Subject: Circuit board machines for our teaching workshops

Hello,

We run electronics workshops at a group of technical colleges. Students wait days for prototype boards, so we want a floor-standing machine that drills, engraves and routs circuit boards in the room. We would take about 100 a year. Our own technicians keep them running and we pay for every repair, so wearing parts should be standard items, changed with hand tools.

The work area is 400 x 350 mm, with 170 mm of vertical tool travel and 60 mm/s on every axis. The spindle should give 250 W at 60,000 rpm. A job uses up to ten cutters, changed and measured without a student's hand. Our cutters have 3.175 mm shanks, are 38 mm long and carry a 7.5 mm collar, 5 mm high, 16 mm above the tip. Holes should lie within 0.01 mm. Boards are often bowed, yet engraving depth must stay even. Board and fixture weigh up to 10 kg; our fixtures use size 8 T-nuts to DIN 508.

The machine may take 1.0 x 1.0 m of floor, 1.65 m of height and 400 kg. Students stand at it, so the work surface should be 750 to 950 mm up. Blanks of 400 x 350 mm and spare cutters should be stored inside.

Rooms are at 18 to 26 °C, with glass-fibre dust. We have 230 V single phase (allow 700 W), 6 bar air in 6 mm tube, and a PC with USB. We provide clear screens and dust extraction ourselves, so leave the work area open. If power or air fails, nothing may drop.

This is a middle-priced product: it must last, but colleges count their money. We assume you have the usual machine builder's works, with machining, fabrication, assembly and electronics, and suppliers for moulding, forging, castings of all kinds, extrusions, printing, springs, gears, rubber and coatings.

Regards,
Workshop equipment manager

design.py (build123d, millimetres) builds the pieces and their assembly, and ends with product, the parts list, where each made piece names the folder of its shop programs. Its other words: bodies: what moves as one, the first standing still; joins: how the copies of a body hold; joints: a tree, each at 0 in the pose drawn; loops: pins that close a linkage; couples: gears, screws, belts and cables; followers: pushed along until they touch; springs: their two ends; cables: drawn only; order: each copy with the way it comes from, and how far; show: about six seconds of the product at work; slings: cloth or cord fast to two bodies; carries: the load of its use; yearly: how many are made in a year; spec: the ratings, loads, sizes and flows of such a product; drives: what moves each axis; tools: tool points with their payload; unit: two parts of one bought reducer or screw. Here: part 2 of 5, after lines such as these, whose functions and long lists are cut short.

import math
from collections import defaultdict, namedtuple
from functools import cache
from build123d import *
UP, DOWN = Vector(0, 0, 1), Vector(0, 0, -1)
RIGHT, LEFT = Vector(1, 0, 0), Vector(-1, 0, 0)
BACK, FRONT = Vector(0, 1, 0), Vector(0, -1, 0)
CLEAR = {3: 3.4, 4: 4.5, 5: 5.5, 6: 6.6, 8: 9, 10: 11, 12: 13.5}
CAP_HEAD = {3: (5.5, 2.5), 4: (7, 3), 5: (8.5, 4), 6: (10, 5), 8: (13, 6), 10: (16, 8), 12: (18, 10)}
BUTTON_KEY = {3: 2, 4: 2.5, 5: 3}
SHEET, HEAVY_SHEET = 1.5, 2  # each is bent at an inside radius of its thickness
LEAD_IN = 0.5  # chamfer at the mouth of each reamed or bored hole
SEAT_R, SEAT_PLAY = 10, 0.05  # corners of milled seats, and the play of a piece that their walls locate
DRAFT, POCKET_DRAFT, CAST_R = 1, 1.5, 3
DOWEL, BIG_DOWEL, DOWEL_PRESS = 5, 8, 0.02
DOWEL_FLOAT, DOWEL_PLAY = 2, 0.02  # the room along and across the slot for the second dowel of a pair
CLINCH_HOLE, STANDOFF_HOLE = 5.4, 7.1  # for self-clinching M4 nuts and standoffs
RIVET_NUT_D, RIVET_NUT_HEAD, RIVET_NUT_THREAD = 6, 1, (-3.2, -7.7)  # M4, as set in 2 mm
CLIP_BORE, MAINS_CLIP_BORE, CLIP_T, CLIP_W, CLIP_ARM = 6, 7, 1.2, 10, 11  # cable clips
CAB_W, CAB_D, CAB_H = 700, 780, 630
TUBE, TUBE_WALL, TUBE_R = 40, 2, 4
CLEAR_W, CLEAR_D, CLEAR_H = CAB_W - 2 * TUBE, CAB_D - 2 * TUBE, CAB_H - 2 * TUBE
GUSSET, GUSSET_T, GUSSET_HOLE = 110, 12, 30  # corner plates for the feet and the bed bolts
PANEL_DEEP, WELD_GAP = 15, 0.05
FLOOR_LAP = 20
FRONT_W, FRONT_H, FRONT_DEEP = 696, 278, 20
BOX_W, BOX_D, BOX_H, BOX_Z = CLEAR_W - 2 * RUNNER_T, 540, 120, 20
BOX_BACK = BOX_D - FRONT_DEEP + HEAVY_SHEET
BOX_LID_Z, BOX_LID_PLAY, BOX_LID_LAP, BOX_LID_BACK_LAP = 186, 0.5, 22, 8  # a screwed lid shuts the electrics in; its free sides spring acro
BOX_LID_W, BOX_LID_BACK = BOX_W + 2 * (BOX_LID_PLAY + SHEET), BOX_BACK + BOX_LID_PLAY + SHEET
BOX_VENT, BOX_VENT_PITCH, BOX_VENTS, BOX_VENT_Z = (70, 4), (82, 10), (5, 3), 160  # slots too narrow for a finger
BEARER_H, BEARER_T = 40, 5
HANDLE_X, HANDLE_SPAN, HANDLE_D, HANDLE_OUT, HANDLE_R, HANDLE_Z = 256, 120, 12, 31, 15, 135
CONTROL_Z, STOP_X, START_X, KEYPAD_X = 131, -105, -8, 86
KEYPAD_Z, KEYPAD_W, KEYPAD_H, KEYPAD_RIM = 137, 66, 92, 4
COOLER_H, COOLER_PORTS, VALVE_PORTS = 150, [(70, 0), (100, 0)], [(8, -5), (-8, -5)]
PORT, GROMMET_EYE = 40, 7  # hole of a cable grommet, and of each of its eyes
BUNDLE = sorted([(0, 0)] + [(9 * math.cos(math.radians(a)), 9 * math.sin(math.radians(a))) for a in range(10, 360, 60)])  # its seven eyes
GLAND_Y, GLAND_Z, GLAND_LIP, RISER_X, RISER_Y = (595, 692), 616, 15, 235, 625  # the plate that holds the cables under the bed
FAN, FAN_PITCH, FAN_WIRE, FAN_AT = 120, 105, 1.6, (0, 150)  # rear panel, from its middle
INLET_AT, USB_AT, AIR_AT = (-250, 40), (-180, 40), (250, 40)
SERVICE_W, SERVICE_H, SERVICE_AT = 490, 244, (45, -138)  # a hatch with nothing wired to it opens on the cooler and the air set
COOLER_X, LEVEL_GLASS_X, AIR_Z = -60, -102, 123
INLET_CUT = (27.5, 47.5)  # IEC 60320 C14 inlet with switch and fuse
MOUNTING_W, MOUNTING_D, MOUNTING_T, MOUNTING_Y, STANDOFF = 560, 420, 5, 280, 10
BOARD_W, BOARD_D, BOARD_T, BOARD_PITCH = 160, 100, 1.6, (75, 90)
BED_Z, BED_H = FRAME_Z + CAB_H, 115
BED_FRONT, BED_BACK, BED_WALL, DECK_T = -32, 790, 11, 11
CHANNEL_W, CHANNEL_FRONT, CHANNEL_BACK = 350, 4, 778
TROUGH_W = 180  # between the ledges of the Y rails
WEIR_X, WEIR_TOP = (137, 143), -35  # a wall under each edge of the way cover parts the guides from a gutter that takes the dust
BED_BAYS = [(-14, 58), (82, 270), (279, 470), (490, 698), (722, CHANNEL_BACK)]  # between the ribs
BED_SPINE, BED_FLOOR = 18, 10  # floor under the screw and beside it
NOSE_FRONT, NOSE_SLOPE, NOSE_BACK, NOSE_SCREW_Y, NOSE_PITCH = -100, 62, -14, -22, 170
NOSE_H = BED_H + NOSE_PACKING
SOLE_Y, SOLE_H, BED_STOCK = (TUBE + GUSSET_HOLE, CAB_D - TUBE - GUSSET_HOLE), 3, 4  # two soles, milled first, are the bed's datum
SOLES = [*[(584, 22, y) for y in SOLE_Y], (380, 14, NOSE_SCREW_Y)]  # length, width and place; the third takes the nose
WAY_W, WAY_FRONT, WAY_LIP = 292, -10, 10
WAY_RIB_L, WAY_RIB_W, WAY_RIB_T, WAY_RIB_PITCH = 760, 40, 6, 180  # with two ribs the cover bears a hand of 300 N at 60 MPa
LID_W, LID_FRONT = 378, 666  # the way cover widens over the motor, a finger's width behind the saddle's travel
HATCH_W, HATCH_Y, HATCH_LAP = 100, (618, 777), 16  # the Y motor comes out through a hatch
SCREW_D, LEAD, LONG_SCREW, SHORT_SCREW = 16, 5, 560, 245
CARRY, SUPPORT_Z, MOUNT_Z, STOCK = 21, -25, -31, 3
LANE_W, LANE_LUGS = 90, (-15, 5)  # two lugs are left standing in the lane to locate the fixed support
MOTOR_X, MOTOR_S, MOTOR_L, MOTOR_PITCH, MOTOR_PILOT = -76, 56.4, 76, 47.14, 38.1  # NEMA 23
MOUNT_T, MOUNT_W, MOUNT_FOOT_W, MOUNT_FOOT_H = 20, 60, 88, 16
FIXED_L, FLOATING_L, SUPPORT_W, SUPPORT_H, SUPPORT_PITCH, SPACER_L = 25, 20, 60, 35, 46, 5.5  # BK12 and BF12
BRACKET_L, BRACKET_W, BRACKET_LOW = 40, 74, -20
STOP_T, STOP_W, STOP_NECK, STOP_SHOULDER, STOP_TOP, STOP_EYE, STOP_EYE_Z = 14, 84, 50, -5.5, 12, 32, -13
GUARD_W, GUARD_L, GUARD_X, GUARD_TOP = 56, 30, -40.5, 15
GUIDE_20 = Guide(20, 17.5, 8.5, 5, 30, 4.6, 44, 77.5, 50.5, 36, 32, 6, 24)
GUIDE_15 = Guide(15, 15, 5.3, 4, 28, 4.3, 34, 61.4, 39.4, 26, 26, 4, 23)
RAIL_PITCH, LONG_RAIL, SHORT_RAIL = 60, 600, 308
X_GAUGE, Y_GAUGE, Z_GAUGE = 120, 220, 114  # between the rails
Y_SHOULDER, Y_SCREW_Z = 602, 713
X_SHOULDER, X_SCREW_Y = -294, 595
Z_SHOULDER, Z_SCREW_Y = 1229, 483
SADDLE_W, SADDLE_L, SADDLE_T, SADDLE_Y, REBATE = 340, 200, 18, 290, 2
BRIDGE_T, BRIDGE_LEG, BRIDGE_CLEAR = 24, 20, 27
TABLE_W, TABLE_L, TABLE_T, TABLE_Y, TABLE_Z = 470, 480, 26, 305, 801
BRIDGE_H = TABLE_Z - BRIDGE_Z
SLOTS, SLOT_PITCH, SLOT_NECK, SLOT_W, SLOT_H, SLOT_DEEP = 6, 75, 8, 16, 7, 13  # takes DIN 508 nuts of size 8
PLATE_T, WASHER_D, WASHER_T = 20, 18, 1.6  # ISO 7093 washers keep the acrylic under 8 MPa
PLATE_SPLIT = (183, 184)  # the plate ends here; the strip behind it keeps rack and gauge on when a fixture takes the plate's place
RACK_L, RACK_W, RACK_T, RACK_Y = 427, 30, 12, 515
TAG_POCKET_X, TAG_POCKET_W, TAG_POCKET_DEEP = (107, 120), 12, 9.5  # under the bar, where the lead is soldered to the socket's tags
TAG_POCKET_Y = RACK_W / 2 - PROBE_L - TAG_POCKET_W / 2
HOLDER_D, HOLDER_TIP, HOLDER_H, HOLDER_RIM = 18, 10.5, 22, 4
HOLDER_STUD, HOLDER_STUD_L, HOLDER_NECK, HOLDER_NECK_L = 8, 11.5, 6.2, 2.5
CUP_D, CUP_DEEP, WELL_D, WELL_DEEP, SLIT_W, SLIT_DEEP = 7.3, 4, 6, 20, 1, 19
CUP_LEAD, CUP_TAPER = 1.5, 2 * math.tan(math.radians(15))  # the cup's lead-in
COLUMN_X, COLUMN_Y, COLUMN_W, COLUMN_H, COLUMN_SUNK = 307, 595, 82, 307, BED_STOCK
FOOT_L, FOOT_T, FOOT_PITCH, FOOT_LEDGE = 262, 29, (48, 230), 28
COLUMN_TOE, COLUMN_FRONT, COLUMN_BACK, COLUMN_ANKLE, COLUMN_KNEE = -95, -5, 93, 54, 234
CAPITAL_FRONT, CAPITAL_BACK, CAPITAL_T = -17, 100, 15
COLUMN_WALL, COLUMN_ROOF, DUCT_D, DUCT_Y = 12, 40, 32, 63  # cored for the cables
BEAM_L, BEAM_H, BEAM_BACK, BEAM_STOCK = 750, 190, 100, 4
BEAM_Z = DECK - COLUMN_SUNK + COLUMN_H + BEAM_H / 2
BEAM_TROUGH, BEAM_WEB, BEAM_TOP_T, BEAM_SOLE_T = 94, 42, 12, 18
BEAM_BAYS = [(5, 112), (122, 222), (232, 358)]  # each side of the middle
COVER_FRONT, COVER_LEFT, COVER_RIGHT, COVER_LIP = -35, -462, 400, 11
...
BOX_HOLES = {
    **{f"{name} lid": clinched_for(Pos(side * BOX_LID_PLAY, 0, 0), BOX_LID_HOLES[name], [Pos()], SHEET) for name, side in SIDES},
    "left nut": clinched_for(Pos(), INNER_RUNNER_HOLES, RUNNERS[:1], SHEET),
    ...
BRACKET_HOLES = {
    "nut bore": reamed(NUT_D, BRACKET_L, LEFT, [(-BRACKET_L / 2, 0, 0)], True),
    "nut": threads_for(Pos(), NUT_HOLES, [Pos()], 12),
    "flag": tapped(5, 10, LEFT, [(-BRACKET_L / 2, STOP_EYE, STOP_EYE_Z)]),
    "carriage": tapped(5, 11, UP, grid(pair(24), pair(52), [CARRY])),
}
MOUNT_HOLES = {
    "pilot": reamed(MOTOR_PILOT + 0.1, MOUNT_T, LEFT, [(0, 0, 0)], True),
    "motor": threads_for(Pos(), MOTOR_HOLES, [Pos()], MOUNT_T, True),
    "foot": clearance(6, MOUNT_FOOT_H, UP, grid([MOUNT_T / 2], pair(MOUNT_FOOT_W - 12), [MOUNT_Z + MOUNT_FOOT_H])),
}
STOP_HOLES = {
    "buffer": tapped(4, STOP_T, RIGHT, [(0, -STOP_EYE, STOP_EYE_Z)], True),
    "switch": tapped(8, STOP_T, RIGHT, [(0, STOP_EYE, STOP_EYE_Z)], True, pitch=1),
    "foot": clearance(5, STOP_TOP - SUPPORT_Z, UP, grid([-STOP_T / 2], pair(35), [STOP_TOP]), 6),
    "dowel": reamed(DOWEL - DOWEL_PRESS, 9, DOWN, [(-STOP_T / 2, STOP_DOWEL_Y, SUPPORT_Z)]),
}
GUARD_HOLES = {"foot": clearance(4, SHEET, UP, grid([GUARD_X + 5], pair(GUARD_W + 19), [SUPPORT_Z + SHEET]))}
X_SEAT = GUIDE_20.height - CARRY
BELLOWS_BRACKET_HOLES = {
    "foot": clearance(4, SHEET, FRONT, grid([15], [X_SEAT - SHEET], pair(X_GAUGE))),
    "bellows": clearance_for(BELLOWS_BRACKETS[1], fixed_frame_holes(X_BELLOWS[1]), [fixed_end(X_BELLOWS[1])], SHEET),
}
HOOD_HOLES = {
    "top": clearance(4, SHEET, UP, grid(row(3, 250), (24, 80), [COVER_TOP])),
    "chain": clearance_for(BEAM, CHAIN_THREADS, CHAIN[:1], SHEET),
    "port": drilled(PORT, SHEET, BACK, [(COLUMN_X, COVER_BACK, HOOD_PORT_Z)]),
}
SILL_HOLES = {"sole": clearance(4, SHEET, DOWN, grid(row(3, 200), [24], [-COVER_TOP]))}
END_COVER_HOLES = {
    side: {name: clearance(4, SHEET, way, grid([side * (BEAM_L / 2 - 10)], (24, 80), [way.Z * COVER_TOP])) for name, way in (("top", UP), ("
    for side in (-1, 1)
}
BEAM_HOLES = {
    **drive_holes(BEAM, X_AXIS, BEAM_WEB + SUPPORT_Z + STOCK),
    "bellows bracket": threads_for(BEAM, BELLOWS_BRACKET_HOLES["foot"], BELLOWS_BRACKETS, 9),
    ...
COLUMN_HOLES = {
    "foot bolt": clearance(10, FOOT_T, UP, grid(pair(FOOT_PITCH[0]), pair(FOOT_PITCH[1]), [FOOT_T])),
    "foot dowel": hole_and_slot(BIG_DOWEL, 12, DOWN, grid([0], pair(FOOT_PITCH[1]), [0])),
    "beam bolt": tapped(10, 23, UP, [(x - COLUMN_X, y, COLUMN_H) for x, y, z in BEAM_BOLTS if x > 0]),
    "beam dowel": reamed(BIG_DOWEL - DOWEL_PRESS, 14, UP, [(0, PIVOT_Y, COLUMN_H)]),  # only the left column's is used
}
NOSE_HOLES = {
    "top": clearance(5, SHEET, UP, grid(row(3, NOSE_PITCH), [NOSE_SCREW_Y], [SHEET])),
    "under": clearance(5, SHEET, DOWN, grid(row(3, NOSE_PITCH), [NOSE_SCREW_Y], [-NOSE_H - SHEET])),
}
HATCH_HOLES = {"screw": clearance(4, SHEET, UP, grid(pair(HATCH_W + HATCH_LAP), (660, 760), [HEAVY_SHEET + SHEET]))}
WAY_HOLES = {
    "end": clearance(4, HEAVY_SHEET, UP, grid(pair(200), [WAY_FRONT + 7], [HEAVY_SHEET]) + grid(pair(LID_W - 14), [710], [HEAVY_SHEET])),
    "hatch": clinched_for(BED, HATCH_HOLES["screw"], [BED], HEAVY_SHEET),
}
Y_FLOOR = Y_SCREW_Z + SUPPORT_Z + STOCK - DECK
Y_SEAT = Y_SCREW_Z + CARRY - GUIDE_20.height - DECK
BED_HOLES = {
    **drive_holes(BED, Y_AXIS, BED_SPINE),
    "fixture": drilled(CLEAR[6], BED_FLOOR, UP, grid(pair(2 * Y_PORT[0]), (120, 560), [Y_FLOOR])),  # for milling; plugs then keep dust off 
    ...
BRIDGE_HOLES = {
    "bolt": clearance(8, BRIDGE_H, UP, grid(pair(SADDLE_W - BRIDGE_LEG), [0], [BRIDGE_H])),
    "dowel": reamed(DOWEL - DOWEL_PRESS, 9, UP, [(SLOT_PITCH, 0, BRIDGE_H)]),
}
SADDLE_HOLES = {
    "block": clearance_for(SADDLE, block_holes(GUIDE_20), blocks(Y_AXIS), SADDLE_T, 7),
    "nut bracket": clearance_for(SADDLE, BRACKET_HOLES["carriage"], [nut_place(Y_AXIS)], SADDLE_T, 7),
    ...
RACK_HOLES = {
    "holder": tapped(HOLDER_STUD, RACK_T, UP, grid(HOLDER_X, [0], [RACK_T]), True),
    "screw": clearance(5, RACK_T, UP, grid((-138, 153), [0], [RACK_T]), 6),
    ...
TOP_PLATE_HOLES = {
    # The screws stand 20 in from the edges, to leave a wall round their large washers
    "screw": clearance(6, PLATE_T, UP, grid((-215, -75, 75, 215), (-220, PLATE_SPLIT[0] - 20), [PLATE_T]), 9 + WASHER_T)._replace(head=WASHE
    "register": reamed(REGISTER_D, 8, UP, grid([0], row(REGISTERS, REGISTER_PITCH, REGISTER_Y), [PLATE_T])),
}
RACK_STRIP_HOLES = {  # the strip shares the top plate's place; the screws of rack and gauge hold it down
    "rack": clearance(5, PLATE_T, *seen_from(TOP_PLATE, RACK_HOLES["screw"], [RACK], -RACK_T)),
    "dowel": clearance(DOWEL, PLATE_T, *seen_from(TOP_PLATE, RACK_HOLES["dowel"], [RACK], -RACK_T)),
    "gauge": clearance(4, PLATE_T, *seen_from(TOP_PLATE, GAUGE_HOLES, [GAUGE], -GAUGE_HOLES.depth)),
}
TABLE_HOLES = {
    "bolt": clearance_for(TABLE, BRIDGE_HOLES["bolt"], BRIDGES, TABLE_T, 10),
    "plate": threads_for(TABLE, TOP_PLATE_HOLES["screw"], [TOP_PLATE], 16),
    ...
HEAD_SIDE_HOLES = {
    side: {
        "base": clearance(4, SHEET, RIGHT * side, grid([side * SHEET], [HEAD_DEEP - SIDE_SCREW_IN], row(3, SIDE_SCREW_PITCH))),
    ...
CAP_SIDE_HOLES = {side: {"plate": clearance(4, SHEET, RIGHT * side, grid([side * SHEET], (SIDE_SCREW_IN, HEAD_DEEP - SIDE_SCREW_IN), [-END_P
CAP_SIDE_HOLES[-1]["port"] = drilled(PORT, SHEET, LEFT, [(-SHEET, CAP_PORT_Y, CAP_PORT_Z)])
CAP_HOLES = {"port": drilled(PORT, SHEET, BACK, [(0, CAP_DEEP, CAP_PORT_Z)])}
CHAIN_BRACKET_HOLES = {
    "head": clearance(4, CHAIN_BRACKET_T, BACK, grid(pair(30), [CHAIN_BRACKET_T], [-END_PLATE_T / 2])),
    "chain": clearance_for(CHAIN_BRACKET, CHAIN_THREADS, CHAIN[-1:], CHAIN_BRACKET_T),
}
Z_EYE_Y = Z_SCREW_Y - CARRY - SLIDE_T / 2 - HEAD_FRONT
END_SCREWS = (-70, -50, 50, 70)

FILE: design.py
MOTOR_PLATE_HOLES = {
    "pilot": reamed(MOTOR_PILOT + 0.1, END_PLATE_T, UP, [(0, Z_SCREW_Y - HEAD_FRONT, END_PLATE_T)], True),
    "motor": threads_for(MOTOR_PLATE, MOTOR_HOLES, [motor_place(Z_AXIS)], END_PLATE_T, True),
    "base": clearance(6, END_PLATE_T, UP, grid(END_SCREWS, [HEAD_DEEP - 18], [END_PLATE_T]), 7),
    "dowel": hole_and_slot(DOWEL, 9, DOWN, grid(pair(68), [HEAD_DEEP - 9.5], [0])),  # they centre the motor over the screw
    "buffer": tapped(4, END_PLATE_T, DOWN, [(-Z_EYE, Z_EYE_Y, 0)], True),
    "switch": tapped(8, END_PLATE_T, DOWN, [(Z_EYE, Z_EYE_Y, 0)], True, pitch=1),
    "bellows": clearance_for(MOTOR_PLATE, fixed_frame_holes(Z_BELLOWS[0]), [fixed_end(Z_BELLOWS[0])], END_PLATE_T, 5),
    "chain bracket": threads_for(MOTOR_PLATE, CHAIN_BRACKET_HOLES["head"], [CHAIN_BRACKET], 10),
    **{f"{name} cap": threads_for(MOTOR_PLATE, CAP_SIDE_HOLES[side]["plate"], [CAP_SIDES[side]], 8) for name, side in SIDES},
}
BOTTOM_PLATE_HOLES = {
    "base": clearance(6, END_PLATE_T, DOWN, grid(END_SCREWS[::3], [HEAD_DEEP - 18], [0]), 7),
    "buffer": tapped(4, END_PLATE_T, UP, [(-Z_EYE, Z_EYE_Y, END_PLATE_T)], True),
    "bellows": clearance_for(BOTTOM_PLATE, fixed_frame_holes(Z_BELLOWS[1]), [fixed_end(Z_BELLOWS[1])], END_PLATE_T, 5),
    **{f"{name} side": threads_for(BOTTOM_PLATE, HEAD_SIDE_HOLES[side]["plate"], [HEAD_SIDES[side]], 8) for name, side in SIDES},
}
Z_FLOOR = HEAD_BACK - Z_SCREW_Y + SUPPORT_Z
BASE_HOLES = {
    "rail": threads_for(BASE, rail_holes(GUIDE_15, SHORT_RAIL), rails(Z_AXIS), 12),
    "fixed support": threads_for(BASE, FIXED_HOLES, [Z_AXIS.place], Z_FLOOR, True),
    "carriage": clearance(6, BASE_T, FRONT, grid(pair(150), [-BASE_T], row(3, 70, BEAM_Z - BASE_Z)), 7),
    "dowel": hole_and_slot(DOWEL, 9, BACK, grid([0], [0], pair(X_GAUGE, BEAM_Z - BASE_Z))),
    "motor plate": threads_for(BASE, MOTOR_PLATE_HOLES["base"], [MOTOR_PLATE], 16),
    "motor plate dowel": dowels_for(BASE, MOTOR_PLATE_HOLES["dowel"], [MOTOR_PLATE], 9),
    "bottom plate": threads_for(BASE, BOTTOM_PLATE_HOLES["base"], [BOTTOM_PLATE], 16),
    **{f"{name} side": threads_for(BASE, HEAD_SIDE_HOLES[side]["base"], [HEAD_SIDES[side]], 8) for name, side in SIDES},
}
CARRIAGE_HOLES = {
    "block": clearance_for(CARRIAGE, block_holes(GUIDE_20), blocks(X_AXIS), CARRIAGE_T, 15),
    "nut bracket": clearance_for(CARRIAGE, BRACKET_HOLES["carriage"], [nut_place(X_AXIS)], CARRIAGE_T, 19),
    "base": threads_for(CARRIAGE, BASE_HOLES["carriage"], [BASE], 17),
    "dowel": dowels_for(CARRIAGE, BASE_HOLES["dowel"], [BASE], 9),
    **{f"{name} bellows": threads_for(CARRIAGE, moving_frame_holes(b), [b.place], 7) for (name, side), b in zip(SIDES, X_BELLOWS)},
}
CLAMP_CAP_HOLES = {"pinch": clearance(6, -CLAMP_FRONT - CLAMP_GAP, FRONT, grid(pair(CLAMP_PITCH[0]), [CLAMP_FRONT], pair(CLAMP_PITCH[1])), 10)}
CLAMP_BODY_HOLES = {
    "pinch": tapped(6, 15, FRONT, grid(pair(CLAMP_PITCH[0]), [CLAMP_GAP], pair(CLAMP_PITCH[1]))),
    "plate": clearance(6, CLAMP_BACK - CLAMP_GAP, FRONT, grid(pair(58), [CLAMP_GAP], (-8, 24)), 35),  # behind the spindle
}
SPINDLE_PLATE_HOLES = {
    "slide": clearance(6, SPACER_T - REBATE, FRONT, grid(pair(108), [REBATE - SPACER_T], pair(60)), 11),
    "clamp": threads_for(SPINDLE_PLATE, CLAMP_BODY_HOLES["plate"], [CLAMP], 18),
    "dowel": hole_and_slot(DOWEL, 9, BACK, grid(pair(50), [0], [25])),
    **{f"{name} bellows": threads_for(SPINDLE_PLATE, moving_frame_holes(b), [b.place], 7) for name, b in zip(("upper", "lower"), Z_BELLOWS)},
}
SLIDE_HOLES = {
    "block": clearance_for(SLIDE, block_holes(GUIDE_15), blocks(Z_AXIS), SLIDE_T, 4.5),
    "nut bracket": clearance_for(SLIDE, BRACKET_HOLES["carriage"], [nut_place(Z_AXIS)], SLIDE_T, 5.5),
    "spindle plate": threads_for(SLIDE, SPINDLE_PLATE_HOLES["slide"], [SPINDLE_PLATE], SLIDE_T, True),
    "dowel": dowels_for(SLIDE, SPINDLE_PLATE_HOLES["dowel"], [SPINDLE_PLATE], 9),
    "flag": tapped(5, 7.5, UP, [(Z_EYE, -SLIDE_T / 2, SLIDE_TOP)]),
}

# Milled seats as x, y and z ranges; an open seat runs out past the piece
RUN_OUT = 2 * SEAT_R + 4
LANE_Z = (SUPPORT_Z, SUPPORT_Z + 2 * STOCK)
SUPPORT_SEAT = {"support seat": (pair(FIXED_L + 2 * RUN_OUT, -FIXED_L / 2), pair(SUPPORT_W + SEAT_PLAY), LANE_Z)}
LONG_DRIVE_SEATS = {
    "screw lane": ((LANE_LUGS[1], LONG_SCREW + FLOATING_L + 5), pair(LANE_W), LANE_Z),
    "coupling lane": ((MOTOR_X, LANE_LUGS[0]), pair(LANE_W), LANE_Z),
    **SUPPORT_SEAT,
    "motor seat": ((MOTOR_X - MOTOR_L - 12, MOTOR_X + MOUNT_T + SEAT_R), pair(MOUNT_FOOT_W + SEAT_PLAY), (MOUNT_Z, LANE_Z[1])),
}


def drive_seats(host, axis, seats):
    """Seats in a drive's frame, in the coordinates of the piece that carries it."""
    place = host.inverse() * axis.place
    return {name: tuple(zip(*[[round(v, 9) for v in at(place, *corner)] for corner in zip(*ranges)])) for name, ranges in seats.items()}


Y_RAIL_ENDS = pair(LONG_RAIL + 2 * SEAT_R + 2, Y_SHOULDER - Y_AXIS.rail_x)
Y_SHOULDER_X = (Y_GAUGE - GUIDE_20.rail_w) / 2
CHANNEL_SEATS = {
    **drive_seats(BED, Y_AXIS, LONG_DRIVE_SEATS),
    **{f"{name} rail seat": ((side * Y_SHOULDER_X, side * (Y_SHOULDER_X + 26)), Y_RAIL_ENDS, (Y_SEAT, Y_SEAT + STOCK)) for name, side in SIDES},
}
GATE_SEAT = {"gate flat": (pair(90), (BED_FRONT - RUN_OUT, BED_FRONT + 2), (-27, 0))}  # where the casting was poured, under the nose
COLUMN_SEATS = {
    f"{name} column seat": ((side * (COLUMN_X - COLUMN_W / 2 - 3), side * (CAB_W / 2 + RUN_OUT)), pair(FOOT_L + 12, COLUMN_Y), (-COLUMN_SUNK, 0))
    for name, side in SIDES
}
BEAM_ENDS = pair(BEAM_L + 2 * RUN_OUT)
BEAM_SEATS = {
    **drive_seats(BEAM, X_AXIS, LONG_DRIVE_SEATS),
    **{f"{name} rail seat": (BEAM_ENDS, (X_SEAT - STOCK, X_SEAT), (side * (BEAM_TROUGH / 2 - 4), side * (X_GAUGE + GUIDE_20.rail_w) / 2)) for name, side in (("lower", -1), ("upper", 1))},
}
BASE_SEATS = {
    "rail seats": (pair(Z_GAUGE + GUIDE_15.rail_w), (-BASE_T, STOCK - BASE_T), pair(BASE_L + 2 * RUN_OUT)),
    "screw lane": (pair(Z_TROUGH), (STOCK - BASE_T, -Z_FLOOR - STOCK), pair(BASE_L + 2 * RUN_OUT)),
    **drive_seats(BASE, Z_AXIS, SUPPORT_SEAT),
}
CARRIAGE_SEATS = {"block seat": (pair(CARRIAGE_W + 2 * RUN_OUT), (0, BLOCK_SHOULDER), (-CARRIAGE_H / 2 - 4, (X_GAUGE + GUIDE_20.block_w) / 2))}
SLIDE_SEATS = {"block seat": ((-SLIDE_W / 2 - 4, (Z_GAUGE + GUIDE_15.block_w) / 2), (0, BLOCK_SHOULDER), (SLIDE_LOW - RUN_OUT, SLIDE_TOP + RUN_OUT))}
SADDLE_SEATS = {
    f"{name} bridge seat": (pair(SADDLE_W + 2 * RUN_OUT), (side * (SADDLE_L / 2 - BRIDGE_T), side * (SADDLE_L / 2 + 4)), (SADDLE_T - REBATE, SADDLE_T))
    for name, side in (("front", -1), ("rear", 1))
}
SPINDLE_PLATE_SEATS = {"clamp seat": (pair(CLAMP_W + 0.1), (-SPACER_T, REBATE - SPACER_T), pair(SPACER_H + 2 * RUN_OUT))}

# ================================================================ features


def block(xs, ys, zs, mode=Mode.ADD):
    """A box between these ranges, in the part being built."""
    with Locations((sum(xs) / 2, sum(ys) / 2, sum(zs) / 2)):
        Box(*(abs(b - a) for a, b in (xs, ys, zs)), mode=mode)


def rod(d, length, points=((0, 0, 0),), way=UP, mode=Mode.ADD):
    """A cylinder from each point along way, in the part being built."""
    with Locations(*[facing(p, way) for p in points]):
        Cylinder(d / 2, length, align=(Align.CENTER, Align.CENTER, Align.MIN), mode=mode)


def outline(corners, plane=Plane.XY):
    """A face through corners (u, v) or (u, v, radius)."""
    if sum(a[0] * b[1] - a[1] * b[0] for a, b in zip(corners, corners[1:] + corners[:1])) < 0:
        corners = corners[::-1]
    with BuildSketch() as sketch:
        Polygon(*[c[:2] for c in corners], align=None)
        for u, v, radius in (c for c in corners if len(c) == 3):
            fillet(sketch.vertices().sort_by_distance((u, v, 0))[0], radius)
    return plane * sketch.face()


def both_sides(half):
    return half + [(-u, *rest) for u, *rest in half[::-1]]


def oblong(us, vs, radius, plane=Plane.XY):
    return outline([(us[0], vs[0], radius), (us[1], vs[0], radius), (us[1], vs[1], radius), (us[0], vs[1], radius)], plane)


def turned(profile, axis=Axis.Z):
    """A solid of revolution through (diameter, place along the axis)."""
    plane = Plane.XZ if axis == Axis.Z else Plane.YX
    with BuildPart() as body:
        revolve(outline([(d / 2, along) for d, along in profile], plane), axis)
    return body.part


def ring(bore, outside, start, end, axis=Axis.Z):
    return turned([(bore, start), (outside, start), (outside, end), (bore, end)], axis)


def pilot(holes):
    """Diameter and full depth of the drill that goes before a tap or a reamer."""
    if holes.kind == "tap":
        return round(holes.d - holes.pitch + 0.01, 1), holes.depth + 3 * holes.pitch
    return round(holes.d - 0.2, 1), holes.depth + 1


def slot_place(holes):
    hole, slot = map(Vector, holes.points)
    return frame(slot, hole - slot, holes.way)


def slot_outline(holes, wider=0):
    with BuildSketch(mode=Mode.PRIVATE) as slot:
        SlotCenterToCenter(DOWEL_FLOAT, holes.d + DOWEL_PLAY + 2 * wider)
    return slot.face()


def dowel_slot(holes):
    """The room of a second dowel's slot, with its lead-in."""
    with BuildPart() as room:
        extrude(slot_outline(holes), -holes.depth)
        extrude(slot_outline(holes, LEAD_IN), -2 * LEAD_IN, taper=45)
    return slot_place(holes) * room.part


def cut_holes(*sets):
    """Cuts sets of holes, with counterbores, dowel slots, lead-ins and drill points, in the part being built."""
    cutters = []
    for holes in sets:
        profile = [(0, 0), (holes.d, 0)]
        if holes.sink:
            profile[1:] = [(holes.head, 0), (holes.head, -holes.sink), (holes.d, -holes.sink)]
        elif holes.kind == "ream":
            profile[1:] = [(holes.d + 2 * LEAD_IN, 0), (holes.d, -LEAD_IN)]
        profile.append((holes.d, -holes.depth))
        d, deep = pilot(holes)
        profile += [(0, -holes.depth)] if holes.through else [(d, -holes.depth), (d, -deep), (0, -deep - 0.3 * d)]
        cutter = turned(profile)
        cutters += [facing(p, holes.way) * cutter for p in holes.points]
        if holes.slotted:
            cutters.append(dowel_slot(holes))
    add(cutters, mode=Mode.SUBTRACT)


def cut_seats(seats, tool_axis):
    """Cuts milled seats, with the cutter's round corners, in the part being built."""
    for ranges in seats.values():
        with BuildPart() as seat:
            block(*ranges)
            fillet(seat.edges().filter_by(tool_axis), SEAT_R)
        add(seat.part, mode=Mode.SUBTRACT)


def drafted(face, depth, draft=POCKET_DRAFT):
    """A cast body or pocket: the face drawn along its normal with draft, its far edges rounded."""
    with BuildPart() as body:
        extrude(face, depth, taper=draft)
        fillet(body.faces().sort_by(Axis((0, 0, 0), face.normal_at() * depth))[-1].edges(), CAST_R)
    return body.part


def folded(path, plane, width, t=SHEET):
    """A folded strip, width wide about the plane: path is one face, and the metal lies to its left."""
    points = [Vector(p) for p in path]
    ways = [(b - a).normalized() for a, b in zip(points, points[1:])]
    near, far = [], []
    for p, a, b in zip(points, ways[:1] + ways, ways + ways[-1:]):
        q = p + UP.cross(a + b) * (t / (1 + a.dot(b)))
        turn = a.cross(b).Z
        radii = ((), ()) if abs(turn) < 1e-6 else ((2 * t,), (t,)) if turn > 0 else ((t,), (2 * t,))
        near.append((p.X, p.Y, *radii[0]))
        far.append((q.X, q.Y, *radii[1]))
    with BuildPart() as strip:
        extrude(outline(near + far[::-1], plane), width / 2, both=True)
    return strip.part


def tray(width, length, depth, t=SHEET):
    """An open box folded from one sheet, its underside on z = 0, with relieved corners."""
    with BuildPart() as box:
        for span, other, turn in ((width, length, 0), (length, width, 90)):
            with BuildPart(mode=Mode.PRIVATE) as channel:
                add(folded([(-span / 2, depth), (-span / 2, 0), (span / 2, 0), (span / 2, depth)], Plane.XZ, other - 4 * t, t))
                for x in pair(span - t):
                    block(pair(t, x), pair(other - 2 * t - 0.4), (2 * t, depth))
            add(channel.part, rotation=(0, 0, turn))
    return box.part


# ================================================================ cabinet


def frame_tube(length, holes):
    with BuildPart() as tube:
        with BuildSketch():
            RectangleRounded(TUBE, TUBE, TUBE_R)
            RectangleRounded(TUBE - 2 * TUBE_WALL, TUBE - 2 * TUBE_WALL, TUBE_R - TUBE_WALL, mode=Mode.SUBTRACT)
        extrude(amount=length / 2, both=True)
        if holes:
            cut_holes(*holes.values())
    return tube.part


def make_front_post():
    return frame_tube(CAB_H, {})


def make_rear_post():
    return frame_tube(CAB_H, REAR_POST_HOLES)


def make_cross_tube():
    return frame_tube(CLEAR_W, VENT)


def make_side_tube():
    return frame_tube(CLEAR_D, VENT)


def make_runner_bearer():
    with BuildPart() as bearer:
        block(pair(CLEAR_D), pair(BEARER_H), (-BEARER_T, 0))
        cut_holes(*BEARER_HOLES.values())
    return bearer.part


def gusset(holes):
    with BuildPart() as plate:
        extrude(outline([(8, 0), (GUSSET, 0), (GUSSET, 15), (15, GUSSET), (0, GUSSET), (0, 8)]), GUSSET_T)
        cut_holes(*holes.values())
    return plate.part


def make_foot_plate():
    return gusset(FOOT_PLATE_HOLES)


def make_bed_plate():
    return gusset(BED_PLATE_HOLES)


def make_side_panel():
    return tray(CLEAR_D - 2 * WELD_GAP, CLEAR_H - 2 * WELD_GAP, PANEL_DEEP)


def make_cabinet_floor():
    with BuildPart() as floor:
        with BuildSketch():
            Rectangle(CLEAR_W + 2 * FLOOR_LAP, CLEAR_D - 10)
            Rectangle(CLEAR_W - 10, CLEAR_D + 2 * FLOOR_LAP)
        extrude(amount=-HEAVY_SHEET)
        cut_holes(*FLOOR_HOLES.values(), FLOOR_DRAINS, FLOOR_ACCESS)
    return floor.part


def make_gland_plate():
    front, back = GLAND_Y
    with BuildPart() as plate:
        add(folded([(front, GLAND_LIP), (front, 0), (back, 0), (back, GLAND_LIP)], Plane.YZ, CLEAR_W - 2 * WELD_GAP))
        cut_holes(*GLAND_PLATE_HOLES.values())
    return plate.part


def make_rear_panel():
    with BuildPart() as panel:
        with BuildSketch(Plane.XZ):
            RectangleRounded(CAB_W - 2 * TUBE_R, CAB_H - 2 * TUBE_R, 4)
            with Locations(INLET_AT):
                RectangleRounded(*INLET_CUT, 1, mode=Mode.SUBTRACT)
            for z in row(9, 12):  # fan grille
                with Locations((FAN_AT[0], FAN_AT[1] + z)):
                    SlotOverall(2 * round(math.sqrt((FAN / 2 - 3) ** 2 - z**2)), 7, mode=Mode.SUBTRACT)
            with Locations(SERVICE_AT):
                RectangleRounded(SERVICE_W, SERVICE_H, 8, mode=Mode.SUBTRACT)
        extrude(amount=-HEAVY_SHEET)
        cut_holes(*REAR_PANEL_HOLES.values())
    return panel.part


def make_service_hatch():
    cooler, bowl = (at(SERVICE_HATCH.inverse() * place, z=COOLER_H / 2) for place in (COOLER, REGULATOR))
    with BuildPart() as hatch:
        with BuildSketch(Plane.XZ):
            RectangleRounded(SERVICE_W + 2 * HATCH_LAP, SERVICE_H + 2 * HATCH_LAP, 4)
            with Locations((cooler.X, cooler.Z)), GridLocations(90, 12, 2, 9):  # air inlet behind the cooler
                SlotOverall(76, 7, mode=Mode.SUBTRACT)
            with Locations((cooler.X + LEVEL_GLASS_X, cooler.Z), (bowl.X, bowl.Z)):  # sight slots for the water level and the filter bowl
                SlotOverall(90, 10, rotation=90, mode=Mode.SUBTRACT)
        extrude(amount=-SHEET)
        cut_holes(*SERVICE_HATCH_HOLES.values())
    return hatch.part


def make_lower_drawer_front():
    with BuildPart() as front:
        add(frame((0, -FRONT_DEEP, FRONT_H / 2), RIGHT, BACK) * tray(FRONT_W, FRONT_H, FRONT_DEEP, HEAVY_SHEET))
        cut_holes(*FRONT_HOLES.values())
    return front.part


def make_upper_drawer_front():
    with BuildPart() as front:
        add(make_lower_drawer_front())
        cut_holes(*CONTROL_HOLES.values())
        block(pair(KEYPAD_W - 2 * KEYPAD_RIM, KEYPAD_X), (-FRONT_DEEP, 0), pair(KEYPAD_H - 2 * KEYPAD_RIM, KEYPAD_Z), Mode.SUBTRACT)
    return front.part


def make_drawer_box():
    with BuildPart() as box:
        add(Pos(0, BOX_BACK - BOX_D / 2, BOX_Z) * tray(BOX_W, BOX_D, BOX_H))
        extrude(oblong(pair(320), (BOX_Z + 45, 2 * BOX_H), 10, Plane.XZ), FRONT_DEEP, mode=Mode.SUBTRACT)  # room for the controls
        cut_holes(*BOX_HOLES.values())
    return box.part


def make_electrics_lid():
    half, rim, ends = BOX_LID_W / 2, BOX_Z + BOX_H, (BOX_BACK - BOX_D + BOX_LID_PLAY, BOX_LID_BACK - 2 * SHEET)
    with BuildPart() as lid:  # the drawer's front closes its fourth side
        add(folded(both_sides([(half, rim - BOX_LID_LAP), (half, BOX_LID_Z)]), Plane.XZ.offset(-sum(ends) / 2), ends[1] - ends[0]))
        add(folded([(BOX_LID_BACK, rim - BOX_LID_BACK_LAP), (BOX_LID_BACK, BOX_LID_Z), (ends[0], BOX_LID_Z)], Plane.YZ, BOX_LID_W - 4 * SHEET))
        for wall, middle in ((Plane.YZ, sum(ends) / 2), (Plane.XZ, 0)):
            with BuildSketch(wall), Locations((middle, BOX_VENT_Z)), GridLocations(*BOX_VENT_PITCH, *BOX_VENTS):
                SlotOverall(*BOX_VENT)
            extrude(amount=BOX_D, both=True, mode=Mode.SUBTRACT)
        cut_holes(*BOX_LID_HOLES.values())
    return lid.part

def make_handle():
    low, high = pair(HANDLE_SPAN)
    with BuildPart() as handle:
        with BuildLine() as path:
            FilletPolyline((0, 0, low), (0, -HANDLE_OUT, low), (0, -HANDLE_OUT, high), (0, 0, high), radius=HANDLE_R)
        with BuildSketch(Plane((0, 0, low), z_dir=FRONT)):
            Circle(HANDLE_D / 2)
        sweep(path=path.wire())
        cut_holes(HANDLE_THREADS)
    return handle.part


def make_mounting_plate():
    with BuildPart() as plate:
        extrude(oblong(pair(MOUNTING_W), pair(MOUNTING_D), 5), -MOUNTING_T)
        cut_holes(*MOUNTING_HOLES.values())
    return plate.part


def make_controller_board():
    with BuildPart() as board:
        block(pair(BOARD_W), pair(BOARD_D), (0, BOARD_T))
        cut_holes(BOARD_HOLES)
    return board.part


# ================================================================ bed and bridge


def bed_channel():
    """The room for the Y slide: a trough for the screw, and on each side a ledge for the rail, a weir and a gutter."""
    ends = (CHANNEL_FRONT, CHANNEL_BACK)
    with BuildPart() as room:
        for width, floor in ((CHANNEL_W, WEIR_TOP), (2 * WEIR_X[0], Y_SEAT + STOCK), (TROUGH_W, Y_FLOOR)):
            add(drafted(oblong(pair(width), ends, 8), floor))
        for side in (-1, 1):
            add(drafted(oblong((side * WEIR_X[1], side * CHANNEL_W / 2), ends, 8), Y_FLOOR))
    return room.part


def bed_body(stock=0):
    """The bed's outside, hollowed from below between its ribs; stock is left on the soles."""
    inside, under = CAB_W / 2 - BED_WALL, Plane.XY.offset(-BED_H)
    with BuildPart() as bed:
        add(drafted(oblong(pair(CAB_W), (BED_FRONT, BED_BACK), 6), SOLE_H - BED_H, DRAFT))
        for length, width, y in SOLES:
            extrude(oblong(pair(length), pair(width, y), width / 2 - 1, under.offset(SOLE_H + CAST_R)), -CAST_R - SOLE_H - stock, taper=POCKET_DRAFT)
        for bay in BED_BAYS:
            with BuildPart(mode=Mode.SUBTRACT):
                add(drafted(oblong(pair(TROUGH_W), bay, 10, under), BED_H + Y_FLOOR - BED_SPINE))
                for side in (-1, 1):
                    add(drafted(oblong((side * (LANE_W / 2 + 5), side * RISER_X), bay, 10, under), BED_H + Y_FLOOR - BED_FLOOR))
                    add(drafted(oblong((side * (CHANNEL_W / 2 + 8), side * inside), bay, 10, under), BED_H - DECK_T))
    return bed.part


def make_bed():
    with BuildPart() as bed:
        add(bed_body())
        add(bed_channel(), mode=Mode.SUBTRACT)
        cut_seats({**CHANNEL_SEATS, **GATE_SEAT, **COLUMN_SEATS}, Axis.Z)
        cut_holes(*BED_HOLES.values())
    return bed.part


def make_nose():
    low = -NOSE_H - SHEET
    with BuildPart() as nose:
        add(folded([(NOSE_BACK, SHEET), (NOSE_FRONT + NOSE_SLOPE, SHEET), (NOSE_FRONT, SHEET - NOSE_SLOPE), (NOSE_FRONT, low), (NOSE_BACK, low)], Plane.YZ, CAB_W))
        cut_holes(*NOSE_HOLES.values())
    return nose.part


def make_nose_cheek():
    front, back = NOSE_FRONT + SHEET, BED_FRONT - 2
    slope = NOSE_SLOPE - SHEET * (1 - math.tan(math.radians(22.5)))
    with BuildPart() as cheek:
        extrude(outline([(back, 0), (front + slope, 0, SHEET), (front, -slope, SHEET), (front, -NOSE_H, SHEET), (back, -NOSE_H)], Plane.YZ), SHEET / 2, both=True)
    return cheek.part


def make_way_cover():
    half, lips, t = WAY_W / 2, (CHANNEL_FRONT + 6, LID_FRONT - 6), HEAVY_SHEET
    with BuildPart() as cover:
        add(folded([(half, t - WAY_LIP), (half, t), (-half, t), (-half, t - WAY_LIP)], Plane.XZ.offset(-sum(lips) / 2), lips[1] - lips[0], t))
        block(pair(WAY_W - 4 * t), (WAY_FRONT, LID_FRONT), (0, t))
        extrude(oblong(pair(LID_W), (LID_FRONT, BED_BACK - 2), 4), t)
        extrude(oblong(pair(HATCH_W), HATCH_Y, 4), t, mode=Mode.SUBTRACT)
        cut_holes(*WAY_HOLES.values())
    return cover.part


def make_way_rib():
    with BuildPart() as rib:
        block(pair(WAY_RIB_L), pair(WAY_RIB_W), (-WAY_RIB_T, 0))
    return rib.part


def make_motor_hatch():
    with BuildPart() as hatch:
        extrude(oblong(pair(HATCH_W + 2 * HATCH_LAP), (HATCH_Y[0] - HATCH_LAP / 2, HATCH_Y[1] + HATCH_LAP / 2), 4, Plane.XY.offset(HEAVY_SHEET)), SHEET)
        cut_holes(*HATCH_HOLES.values())
    return hatch.part


def column_body(stock=0):
    """The column's outside: a flared leg with a foot and a capital; stock is left on the faces that are milled."""
    toe, top, neck = FOOT_L / 2, COLUMN_H + stock, COLUMN_H - CAPITAL_T
    instep = FOOT_T + stock
    side = outline([
        (-toe, -stock), (toe, -stock), (toe, instep), (COLUMN_BACK, instep, 6), (COLUMN_BACK, neck - 8, 6), (CAPITAL_BACK, neck, 6),
        (CAPITAL_BACK, top), (CAPITAL_FRONT, top), (CAPITAL_FRONT, neck, 6), (COLUMN_FRONT, neck - 10, 6),
        (COLUMN_FRONT, COLUMN_KNEE, 20), (COLUMN_TOE, COLUMN_ANKLE, 20), (COLUMN_TOE, instep, 6), (-toe, instep),
    ], Plane.YZ)
    with BuildPart() as column:
        extrude(side, COLUMN_W / 2, taper=DRAFT)
        mirror(about=Plane.YZ)
    return column.part


def column_core(prints=0):
    """The cable way through the column."""
    front, back, toe = COLUMN_FRONT + COLUMN_WALL, COLUMN_BACK - COLUMN_WALL, COLUMN_TOE + COLUMN_WALL + 2
    roof = COLUMN_H - COLUMN_ROOF
    side = outline([(toe, -prints), (back, -prints), (back, roof, 6), (front, roof, 6), (front, COLUMN_KNEE - 4, 20), (toe, COLUMN_ANKLE, 10)], Plane.YZ)
    with BuildPart() as core:
        extrude(side, COLUMN_W / 2 - COLUMN_WALL, taper=DRAFT)
        fillet(core.faces().sort_by(Axis.X)[-1].edges(), CAST_R)
        mirror(about=Plane.YZ)
        rod(DUCT_D, COLUMN_ROOF + 10 + prints, [(0, DUCT_Y, roof - 10)])
    return core.part


def make_column():
    with BuildPart() as column:
        add(column_body(STOCK))
        block(pair(2 * COLUMN_W), pair(2 * FOOT_L), (0, COLUMN_H), Mode.INTERSECT)
        for y in pair(FOOT_L):
            block(pair(2 * COLUMN_W), pair(2 * FOOT_LEDGE, y), (FOOT_T, FOOT_T + 2 * STOCK), Mode.SUBTRACT)
        add(column_core(10), mode=Mode.SUBTRACT)
        cut_holes(*COLUMN_HOLES.values())
    return column.part


def beam_body(stock):
    """The beam as cast: two rail pads in front of a web, ribs and a cable way behind it."""
    half, floor = BEAM_H / 2 + stock, -SUPPORT_Z - STOCK
    parting, back = Plane.XZ.offset(-floor), Plane.XZ.offset(-BEAM_BACK)
    with BuildPart() as beam:
        extrude(oblong(pair(BEAM_L), (-half, half), 5, parting), floor - BEAM_BACK, taper=DRAFT)
        extrude(oblong(pair(BEAM_L), (-half, half), 5, parting), floor - X_SEAT + STOCK, taper=DRAFT)
        add(drafted(oblong(BEAM_ENDS, pair(BEAM_TROUGH + 2), 5, Plane.XZ), -floor), mode=Mode.SUBTRACT)
        for side in (-1, 1):
            for start, end in BEAM_BAYS:
                add(drafted(oblong((side * start, side * end), (BEAM_SOLE_T - BEAM_H / 2, BEAM_H / 2 - BEAM_TOP_T), 8, back), BEAM_BACK - BEAM_WEB), mode=Mode.SUBTRACT)
        add(drafted(oblong((BEAM_ENDS[0], -COLUMN_X), pair(44, HOOD_PORT_Z), 5, back), 45), mode=Mode.SUBTRACT)  # for the X leads
    return beam.part


def make_beam():
    with BuildPart() as beam:
        add(beam_body(BEAM_STOCK))
        block(BEAM_ENDS, pair(4 * BEAM_BACK), pair(BEAM_H), Mode.INTERSECT)
        cut_seats(BEAM_SEATS, Axis.Y)
        cut_holes(*BEAM_HOLES.values())
    return beam.part


def make_beam_hood():
    with BuildPart() as hood:
        add(folded([(COVER_BACK + TRAY_W, TRAY_Z), (COVER_BACK, TRAY_Z), (COVER_BACK, COVER_TOP), (COVER_FRONT, COVER_TOP), (COVER_FRONT, COVER_TOP - COVER_LIP)],
                   Plane.YZ, 2 * (OPENING + STRIP_W)))
        cut_holes(*HOOD_HOLES.values())
    return hood.part


def make_beam_sill():
    with BuildPart() as sill:
        add(folded([(COVER_FRONT, COVER_LIP - COVER_TOP), (COVER_FRONT, -COVER_TOP), (BEAM_WEB, -COVER_TOP)], Plane.YZ, 2 * (OPENING + STRIP_W)))
        for side in (-1, 1):  # it passes in front of the columns
            extrude(oblong((side * (COLUMN_X - COLUMN_W / 2 - 3), side * BEAM_L), (CAPITAL_FRONT - 2, BEAM_BACK), 3), -BEAM_H, mode=Mode.SUBTRACT)
        cut_holes(*SILL_HOLES.values())
    return sill.part


def beam_end_cover(side, end):
    with BuildPart() as cover:
        add(frame((end, (COVER_FRONT + COVER_BACK) / 2, 0), BACK, LEFT * side) * tray(COVER_BACK - COVER_FRONT, 2 * COVER_TOP, abs(end) - OPENING - STRIP_W - 0.3))
        cut_holes(*END_COVER_HOLES[side].values())
    return cover.part


def make_left_beam_cover():
    return beam_end_cover(-1, COVER_LEFT)


def make_right_beam_cover():
    return beam_end_cover(1, COVER_RIGHT)


def make_bellows_bracket():
    lane, pad = LANE_W / 2 + 5, (X_GAUGE + GUIDE_20.rail_w) / 2 - 0.5
    with BuildPart() as bracket:
        add(folded([(23, X_SEAT), (0, X_SEAT), (0, COVER_FRONT), (STRIP_W, COVER_FRONT)], Plane.XY, CARRIAGE_H))
        extrude(oblong((-GUARD_TOP - 2 * SHEET, BEAM_BACK), (-lane, lane), 3, Plane.YZ), 30, mode=Mode.SUBTRACT)  # it straddles the coupling's guard
        for side in (-1, 1):
            extrude(oblong((-2, BEAM_BACK), (side * pad, side * BEAM_H), 2, Plane.YZ), 30, mode=Mode.SUBTRACT)
        cut_holes(*BELLOWS_BRACKET_HOLES.values())
    return bracket.part


# ================================================================ drive train


def make_nut_bracket():
    with BuildPart() as bracket:
        extrude(oblong(pair(BRACKET_W), (BRACKET_LOW, CARRY), 2, Plane.YZ), BRACKET_L / 2, both=True)
        cut_holes(*BRACKET_HOLES.values())
    return bracket.part


def make_motor_mount():
    toe, instep = MOUNT_FOOT_W / 2, MOUNT_Z + MOUNT_FOOT_H
    half = [(toe - LEAD_IN, MOUNT_Z), (toe, MOUNT_Z + LEAD_IN), (toe, instep), (MOUNT_W / 2 - 2, instep, 4.5), (MOUNT_W / 2, MOUNT_W / 2, 4)]
    with BuildPart() as mount:
        extrude(outline(both_sides(half), Plane.YZ), MOUNT_T)
        cut_holes(*MOUNT_HOLES.values())
    return mount.part


def make_coupling_guard():
    half = [(1 - LANE_W / 2, SUPPORT_Z), (-GUARD_W / 2, SUPPORT_Z), (-GUARD_W / 2, GUARD_TOP)]
    with BuildPart() as guard:
        add(folded(both_sides(half), Plane.YZ.offset(GUARD_X), GUARD_L))
        cut_holes(*GUARD_HOLES.values())
    return guard.part


def make_stop_block():
    half = [(STOP_W / 2, SUPPORT_Z, 2), (STOP_W / 2, STOP_SHOULDER, 2), (STOP_NECK / 2, STOP_SHOULDER, 7), (STOP_NECK / 2, STOP_TOP, 2)]
    with BuildPart() as stop:
        extrude(outline(both_sides(half), Plane.YZ), -STOP_T)
        extrude(oblong(pair(SCREW_D + 4), (-SCREW_D / 2 - 2, 2 * STOP_TOP), 7, Plane.YZ), -STOP_T, mode=Mode.SUBTRACT)
        cut_holes(*STOP_HOLES.values())
    return stop.part


# ================================================================ table


def make_saddle():
    with BuildPart() as saddle:
        extrude(oblong(pair(SADDLE_W), pair(SADDLE_L), 2), SADDLE_T)
        cut_seats(SADDLE_SEATS, Axis.Z)
        cut_holes(*SADDLE_HOLES.values())
    return saddle.part


def make_table_bridge():
    with BuildPart() as bridge:
        block(pair(SADDLE_W), pair(BRIDGE_T), (0, BRIDGE_H))
        extrude(oblong(pair(SADDLE_W - 2 * BRIDGE_LEG), pair(2 * BRIDGE_CLEAR), 8, Plane.XZ), BRIDGE_T, both=True, mode=Mode.SUBTRACT)  # the way cover passes through
        cut_holes(*BRIDGE_HOLES.values())
    return bridge.part


def make_table():
    floor = TABLE_T - SLOT_DEEP
    with BuildPart() as table:
        extrude(oblong(pair(TABLE_W), pair(TABLE_L), 3), TABLE_T)
        with BuildSketch(Plane.XZ):
            with Locations(*[(x, floor) for x in row(SLOTS, SLOT_PITCH)]):
                Rectangle(SLOT_W, SLOT_H, align=(Align.CENTER, Align.MIN))
                Rectangle(SLOT_NECK, SLOT_DEEP, align=(Align.CENTER, Align.MIN))
        extrude(amount=TABLE_L / 2, both=True, mode=Mode.SUBTRACT)
        cut_holes(*TABLE_HOLES.values())
    return table.part


def make_top_plate():
    with BuildPart() as plate:
        extrude(oblong(pair(TABLE_W), (-TABLE_L / 2, PLATE_SPLIT[0]), 3), PLATE_T)
        cut_holes(*TOP_PLATE_HOLES.values())
    return plate.part


def make_rack_strip():
    with BuildPart() as strip:
        extrude(oblong(pair(TABLE_W), (PLATE_SPLIT[1], TABLE_L / 2), 3), PLATE_T)
        cut_holes(*RACK_STRIP_HOLES.values())
    return strip.part


def make_tool_bar():
    with BuildPart() as bar:
        extrude(oblong((-TABLE_W / 2, RACK_L - TABLE_W / 2), pair(RACK_W), 3), RACK_T)
        with BuildSketch():
            SlotCenterPoint((sum(TAG_POCKET_X) / 2, TAG_POCKET_Y), (TAG_POCKET_X[1], TAG_POCKET_Y), TAG_POCKET_W)
        extrude(amount=TAG_POCKET_DEEP, mode=Mode.SUBTRACT)
        cut_holes(*RACK_HOLES.values())
    return bar.part


HOLDER_STUD_PROFILE = [(HOLDER_STUD - 2, -HOLDER_STUD_L), (HOLDER_STUD, 1 - HOLDER_STUD_L), (HOLDER_STUD, -HOLDER_NECK_L), (HOLDER_NECK, -HOLDER_NECK_L), (HOLDER_NECK, 0)]
HOLDER_CONE_PROFILE = [(HOLDER_D, 0), (HOLDER_D, HOLDER_RIM), (HOLDER_TIP, HOLDER_H)]


def make_tool_holder():
    cup, well = HOLDER_H - CUP_DEEP, HOLDER_H - WELL_DEEP
    with BuildPart() as holder:
        add(turned([(0, -HOLDER_STUD_L), *HOLDER_STUD_PROFILE, *HOLDER_CONE_PROFILE, (CUP_D + CUP_TAPER * CUP_LEAD, HOLDER_H), (CUP_D, HOLDER_H - CUP_LEAD),
                    (CUP_D, cup), (WELL_D, cup), (WELL_D, well), (0, well - 0.3 * WELL_D)]))
        for turn in (0, 90):  # two slits leave four fingers that grip the tool's collar
            with Locations((0, 0, HOLDER_H - SLIT_DEEP / 2)):
                Box(2 * HOLDER_D, SLIT_W, SLIT_DEEP, rotation=(0, 0, turn), mode=Mode.SUBTRACT)
    return holder.part


# ================================================================ head


def make_x_carriage():
    with BuildPart() as carriage:
        extrude(oblong(pair(CARRIAGE_W), pair(CARRIAGE_H), 3, Plane.XZ.offset(-BLOCK_SHOULDER)), CARRIAGE_T + BLOCK_SHOULDER)
        cut_seats(CARRIAGE_SEATS, Axis.Y)
        cut_holes(*CARRIAGE_HOLES.values())
    return carriage.part


def make_z_base():
    with BuildPart() as base:
        block(pair(BASE_W), (-BASE_T, 0), pair(BASE_L))
        cut_seats(BASE_SEATS, Axis.Y)
        cut_holes(*BASE_HOLES.values())
    return base.part


def head_end_plate(holes):
    with BuildPart() as plate:
        block(pair(BASE_W), (0, HEAD_DEEP), (0, END_PLATE_T))
        cut_holes(*holes.values())
    return plate.part


def make_z_top_plate():
    return head_end_plate(MOTOR_PLATE_HOLES)


def make_z_bottom_plate():
    return head_end_plate(BOTTOM_PLATE_HOLES)


def make_right_head_side():
    with BuildPart() as cover:
        add(folded([(SHEET - SIDE_LIP, 0), (SHEET, 0), (SHEET, HEAD_DEEP)], Plane.XY, BASE_L - 0.6))
        block((0, SHEET), (2 * SHEET, HEAD_DEEP), (-BASE_L / 2 - END_PLATE_T, 0))
        cut_holes(*HEAD_SIDE_HOLES[1].values())
    return cover.part


def make_left_head_side():
    with BuildPart() as cover:
        mirror(make_right_head_side(), about=Plane.YZ)
    return cover.part


def make_head_cap():
    with BuildPart() as cap:
        add(folded([(HEAD_DEEP, CAP_STEP), (CAP_DEEP, CAP_STEP), (CAP_DEEP, CAP_EAVES), (CAP_RIDGE, CAP_H), (0, CAP_H), (0, 0.3)], Plane.YZ, BASE_W))
        cut_holes(*CAP_HOLES.values())
    return cap.part


CAP_OUTLINE = [(0, -END_PLATE_T), (HEAD_DEEP, -END_PLATE_T), (HEAD_DEEP, CAP_STEP), (CAP_DEEP, CAP_STEP), (CAP_DEEP, CAP_EAVES), (CAP_RIDGE, CAP_H), (0, CAP_H)]


def make_left_cap_side():
    with BuildPart() as side:
        extrude(outline(CAP_OUTLINE, Plane.YZ), -SHEET)
        cut_holes(*CAP_SIDE_HOLES[-1].values())
    return side.part


def make_right_cap_side():
    half, low = LOUVRE_L / 2, -LOUVRE_W / 2
    with BuildPart() as hood:  # a louvre, open downward
        extrude(outline([(0, low), (LOUVRE_H, low), (0, -low)], Plane.XZ), half, both=True)
        extrude(outline([(0, -half), (LOUVRE_H, LOUVRE_H - half), (LOUVRE_H, half - LOUVRE_H), (0, half)]), LOUVRE_W, both=True, mode=Mode.INTERSECT)
    with BuildPart() as side:
        extrude(outline(CAP_OUTLINE, Plane.YZ), SHEET)
        for x, mode in ((SHEET, Mode.ADD), (0, Mode.SUBTRACT)):
            with Locations(*grid([x], LOUVRE_AT[:1], row(LOUVRES, LOUVRE_PITCH, LOUVRE_AT[1]))):
                add(hood.part, mode=mode)
        cut_holes(*CAP_SIDE_HOLES[1].values())
    return side.part


def make_chain_bracket():
    behind = X_SCREW_Y + COVER_BACK + 5 - HEAD_BACK
    shelf, end = at(CHAIN[-1]).Z + LINK_FOOT - CAP_Z, CHAIN_Y + LINK_W / 2 - HEAD_BACK
    with BuildPart() as bracket:
        add(folded([(0, 0), (0, CHAIN_BRIDGE), (behind, CHAIN_BRIDGE), (behind, shelf), (end, shelf)], Plane.YZ, CHAIN_BRACKET_W, CHAIN_BRACKET_T))
        cut_holes(*CHAIN_BRACKET_HOLES.values())
    return bracket.part


def make_z_slide():
    with BuildPart() as slide:
        extrude(oblong(pair(SLIDE_W), (SLIDE_LOW, SLIDE_TOP), 2, Plane.XZ.offset(-BLOCK_SHOULDER)), SLIDE_T + BLOCK_SHOULDER)
        cut_seats(SLIDE_SEATS, Axis.Y)
        cut_holes(*SLIDE_HOLES.values())
    return slide.part


def make_spindle_plate():
    with BuildPart() as plate:
        block(pair(SPACER_W), (-SPACER_T, 0), pair(SPACER_H))
        cut_seats(SPINDLE_PLATE_SEATS, Axis.Y)
        cut_holes(*SPINDLE_PLATE_HOLES.values())
    return plate.part


def clamp_half(ys, holes):
    with BuildPart() as half:
        block(pair(CLAMP_W), ys, pair(CLAMP_H))
        Cylinder(SPINDLE_D / 2, CLAMP_H, mode=Mode.SUBTRACT)
        cut_holes(*holes.values())
    return half.part


def make_clamp_body():
    return clamp_half((CLAMP_GAP, CLAMP_BACK), CLAMP_BODY_HOLES)


def make_clamp_cap():
    return clamp_half((CLAMP_FRONT, -CLAMP_GAP), CLAMP_CAP_HOLES)


# ================================================================ fasteners


def hexagon(flats, length, point=(0, 0, 0), way=UP, mode=Mode.ADD):
    """A hexagonal prism from a point along way, in the part being built."""
    with BuildSketch(Plane(point, z_dir=way)) as section:
        RegularPolygon(flats / 2, 6, major_radius=False)
    extrude(section.sketch, length, mode=mode)


def shank(m, length):
    return [(0, -length), (0.76 * m, -length), (m, 0.12 * m - length), (m, 0)]


def make_cap_screw(m, length):
    head, key = CAP_HEAD[m]
    with BuildPart() as screw:
        add(turned([*shank(m, length), (head, 0), (head, 0.9 * m), (0.9 * head, m), (0, m)]))
        hexagon(key, 0.55 * m, (0, 0, m), DOWN, Mode.SUBTRACT)
    return screw.part


def make_button_screw(m, length):
    high = 0.55 * m
    with BuildPart() as screw:
        add(turned([*shank(m, length), (1.9 * m, 0), (1.9 * m, 0.15 * high), (1.7 * m, 0.4 * high), (0.8 * m, high), (0, high)]))
        hexagon(BUTTON_KEY[m], 0.6 * high, (0, 0, high), DOWN, Mode.SUBTRACT)
    return screw.part


def make_dowel(d, length):
    return turned([(0, 0), (0.8 * d, 0), (d, 0.1 * d), (d, length - 0.1 * d), (0.8 * d, length), (0, length)])


def make_nut(m, flats, high):
    with BuildPart() as nut:
        hexagon(flats, high)
        rod(m, high, mode=Mode.SUBTRACT)
    return nut.part


def make_clinch_nut():
    return turned([(4, -0.9), (CLINCH_HOLE, -0.9), (CLINCH_HOLE, 0), (7.9, 0), (7.9, 2), (4, 2)])


def make_insert_nut(m, flats):
    with BuildPart() as nut:
        add(make_nut(m, flats, 0.8 * m))
        add(turned([(m, 0.8 * m), (0.95 * flats, 0.8 * m), (0.95 * flats, m + 0.5), (0.8 * flats, m + 1), (m, m + 1)]))
    return nut.part


def make_rivet_nut():
    start, end = RIVET_NUT_THREAD  # without the collar that folds out behind the wall
    return turned([(4, start), (4, end), (RIVET_NUT_D, end), (RIVET_NUT_D, 0), (9, 0), (9, RIVET_NUT_HEAD), (4.7, RIVET_NUT_HEAD), (4.7, start)])


def make_hole_plug():
    tight = CLEAR[6] + 0.2
    return turned([(4.8, -6), (6, -6), (tight, -4), (tight, 0), (10, 0), (9, 1), (0, 1), (0, 0), (4.8, 0)])


def make_cable_clip(bore):
    end, legs, r = CLIP_ARM + CLIP_W / 2, 2 * CLIP_T, bore / 2 + CLIP_T
    with BuildPart() as clip:
        extrude(outline([(-r, 0, 4), (end, 0), (end, legs), (r, legs, 1), (r, 2 * r, 4), (-r, 2 * r, 4)], Plane.XZ), CLIP_W / 2, both=True)
        rod(bore, CLIP_W, [(0, -CLIP_W / 2, r)], BACK, Mode.SUBTRACT)
        cut_holes(CLIP_HOLE)
    return clip.part


def make_board_standoff():
    with BuildPart() as standoff:
        hexagon(5.5, STANDOFF)
        rod(3, 6, way=DOWN)
        rod(3, 7, [(0, 0, STANDOFF)], DOWN, Mode.SUBTRACT)
    return standoff.part

def make_grommet():
    half = [(PORT, SHEET / 2), (PORT + 8, SHEET / 2), (PORT + 6, 3), (0, 3)]
    with BuildPart() as grommet:
        add(turned(half + [(d, -z) for d, z in half[::-1]]))
        rod(GROMMET_EYE, 6, [(u, v, -3) for u, v in BUNDLE], mode=Mode.SUBTRACT)  # each eye's lip closes on its cable; all are drawn wide open
    return grommet.part


# ================================================================ bought drive parts


def rail_section(guide, play=0):
    half, waist, h = guide.rail_w / 2 + play, 0.365 * guide.rail_w + play, guide.rail_h
    side = [(half, 0), (half, 0.23 * h), (waist, 0.4 * h), (waist, 0.55 * h), (half, 0.72 * h), (half, h - 1), (half - 1, h + play)]
    return outline(both_sides(side), Plane.YZ)


def make_rail(guide, length):
    with BuildPart() as rail:
        extrude(rail_section(guide), length / 2, both=True)
        cut_holes(rail_holes(guide, length))
    return rail.part


def make_guide_block(guide):
    with BuildPart() as carriage:  # without its balls and grease ways
        block(pair(guide.steel_l), pair(guide.block_w), (guide.gap, guide.height))
        block(pair(guide.block_l), pair(guide.block_w - 1), (guide.gap, guide.height - 0.5))
        extrude(rail_section(guide, 0.05), guide.block_l, both=True, mode=Mode.SUBTRACT)
        cut_holes(block_holes(guide), grease_hole(guide))
    return carriage.part
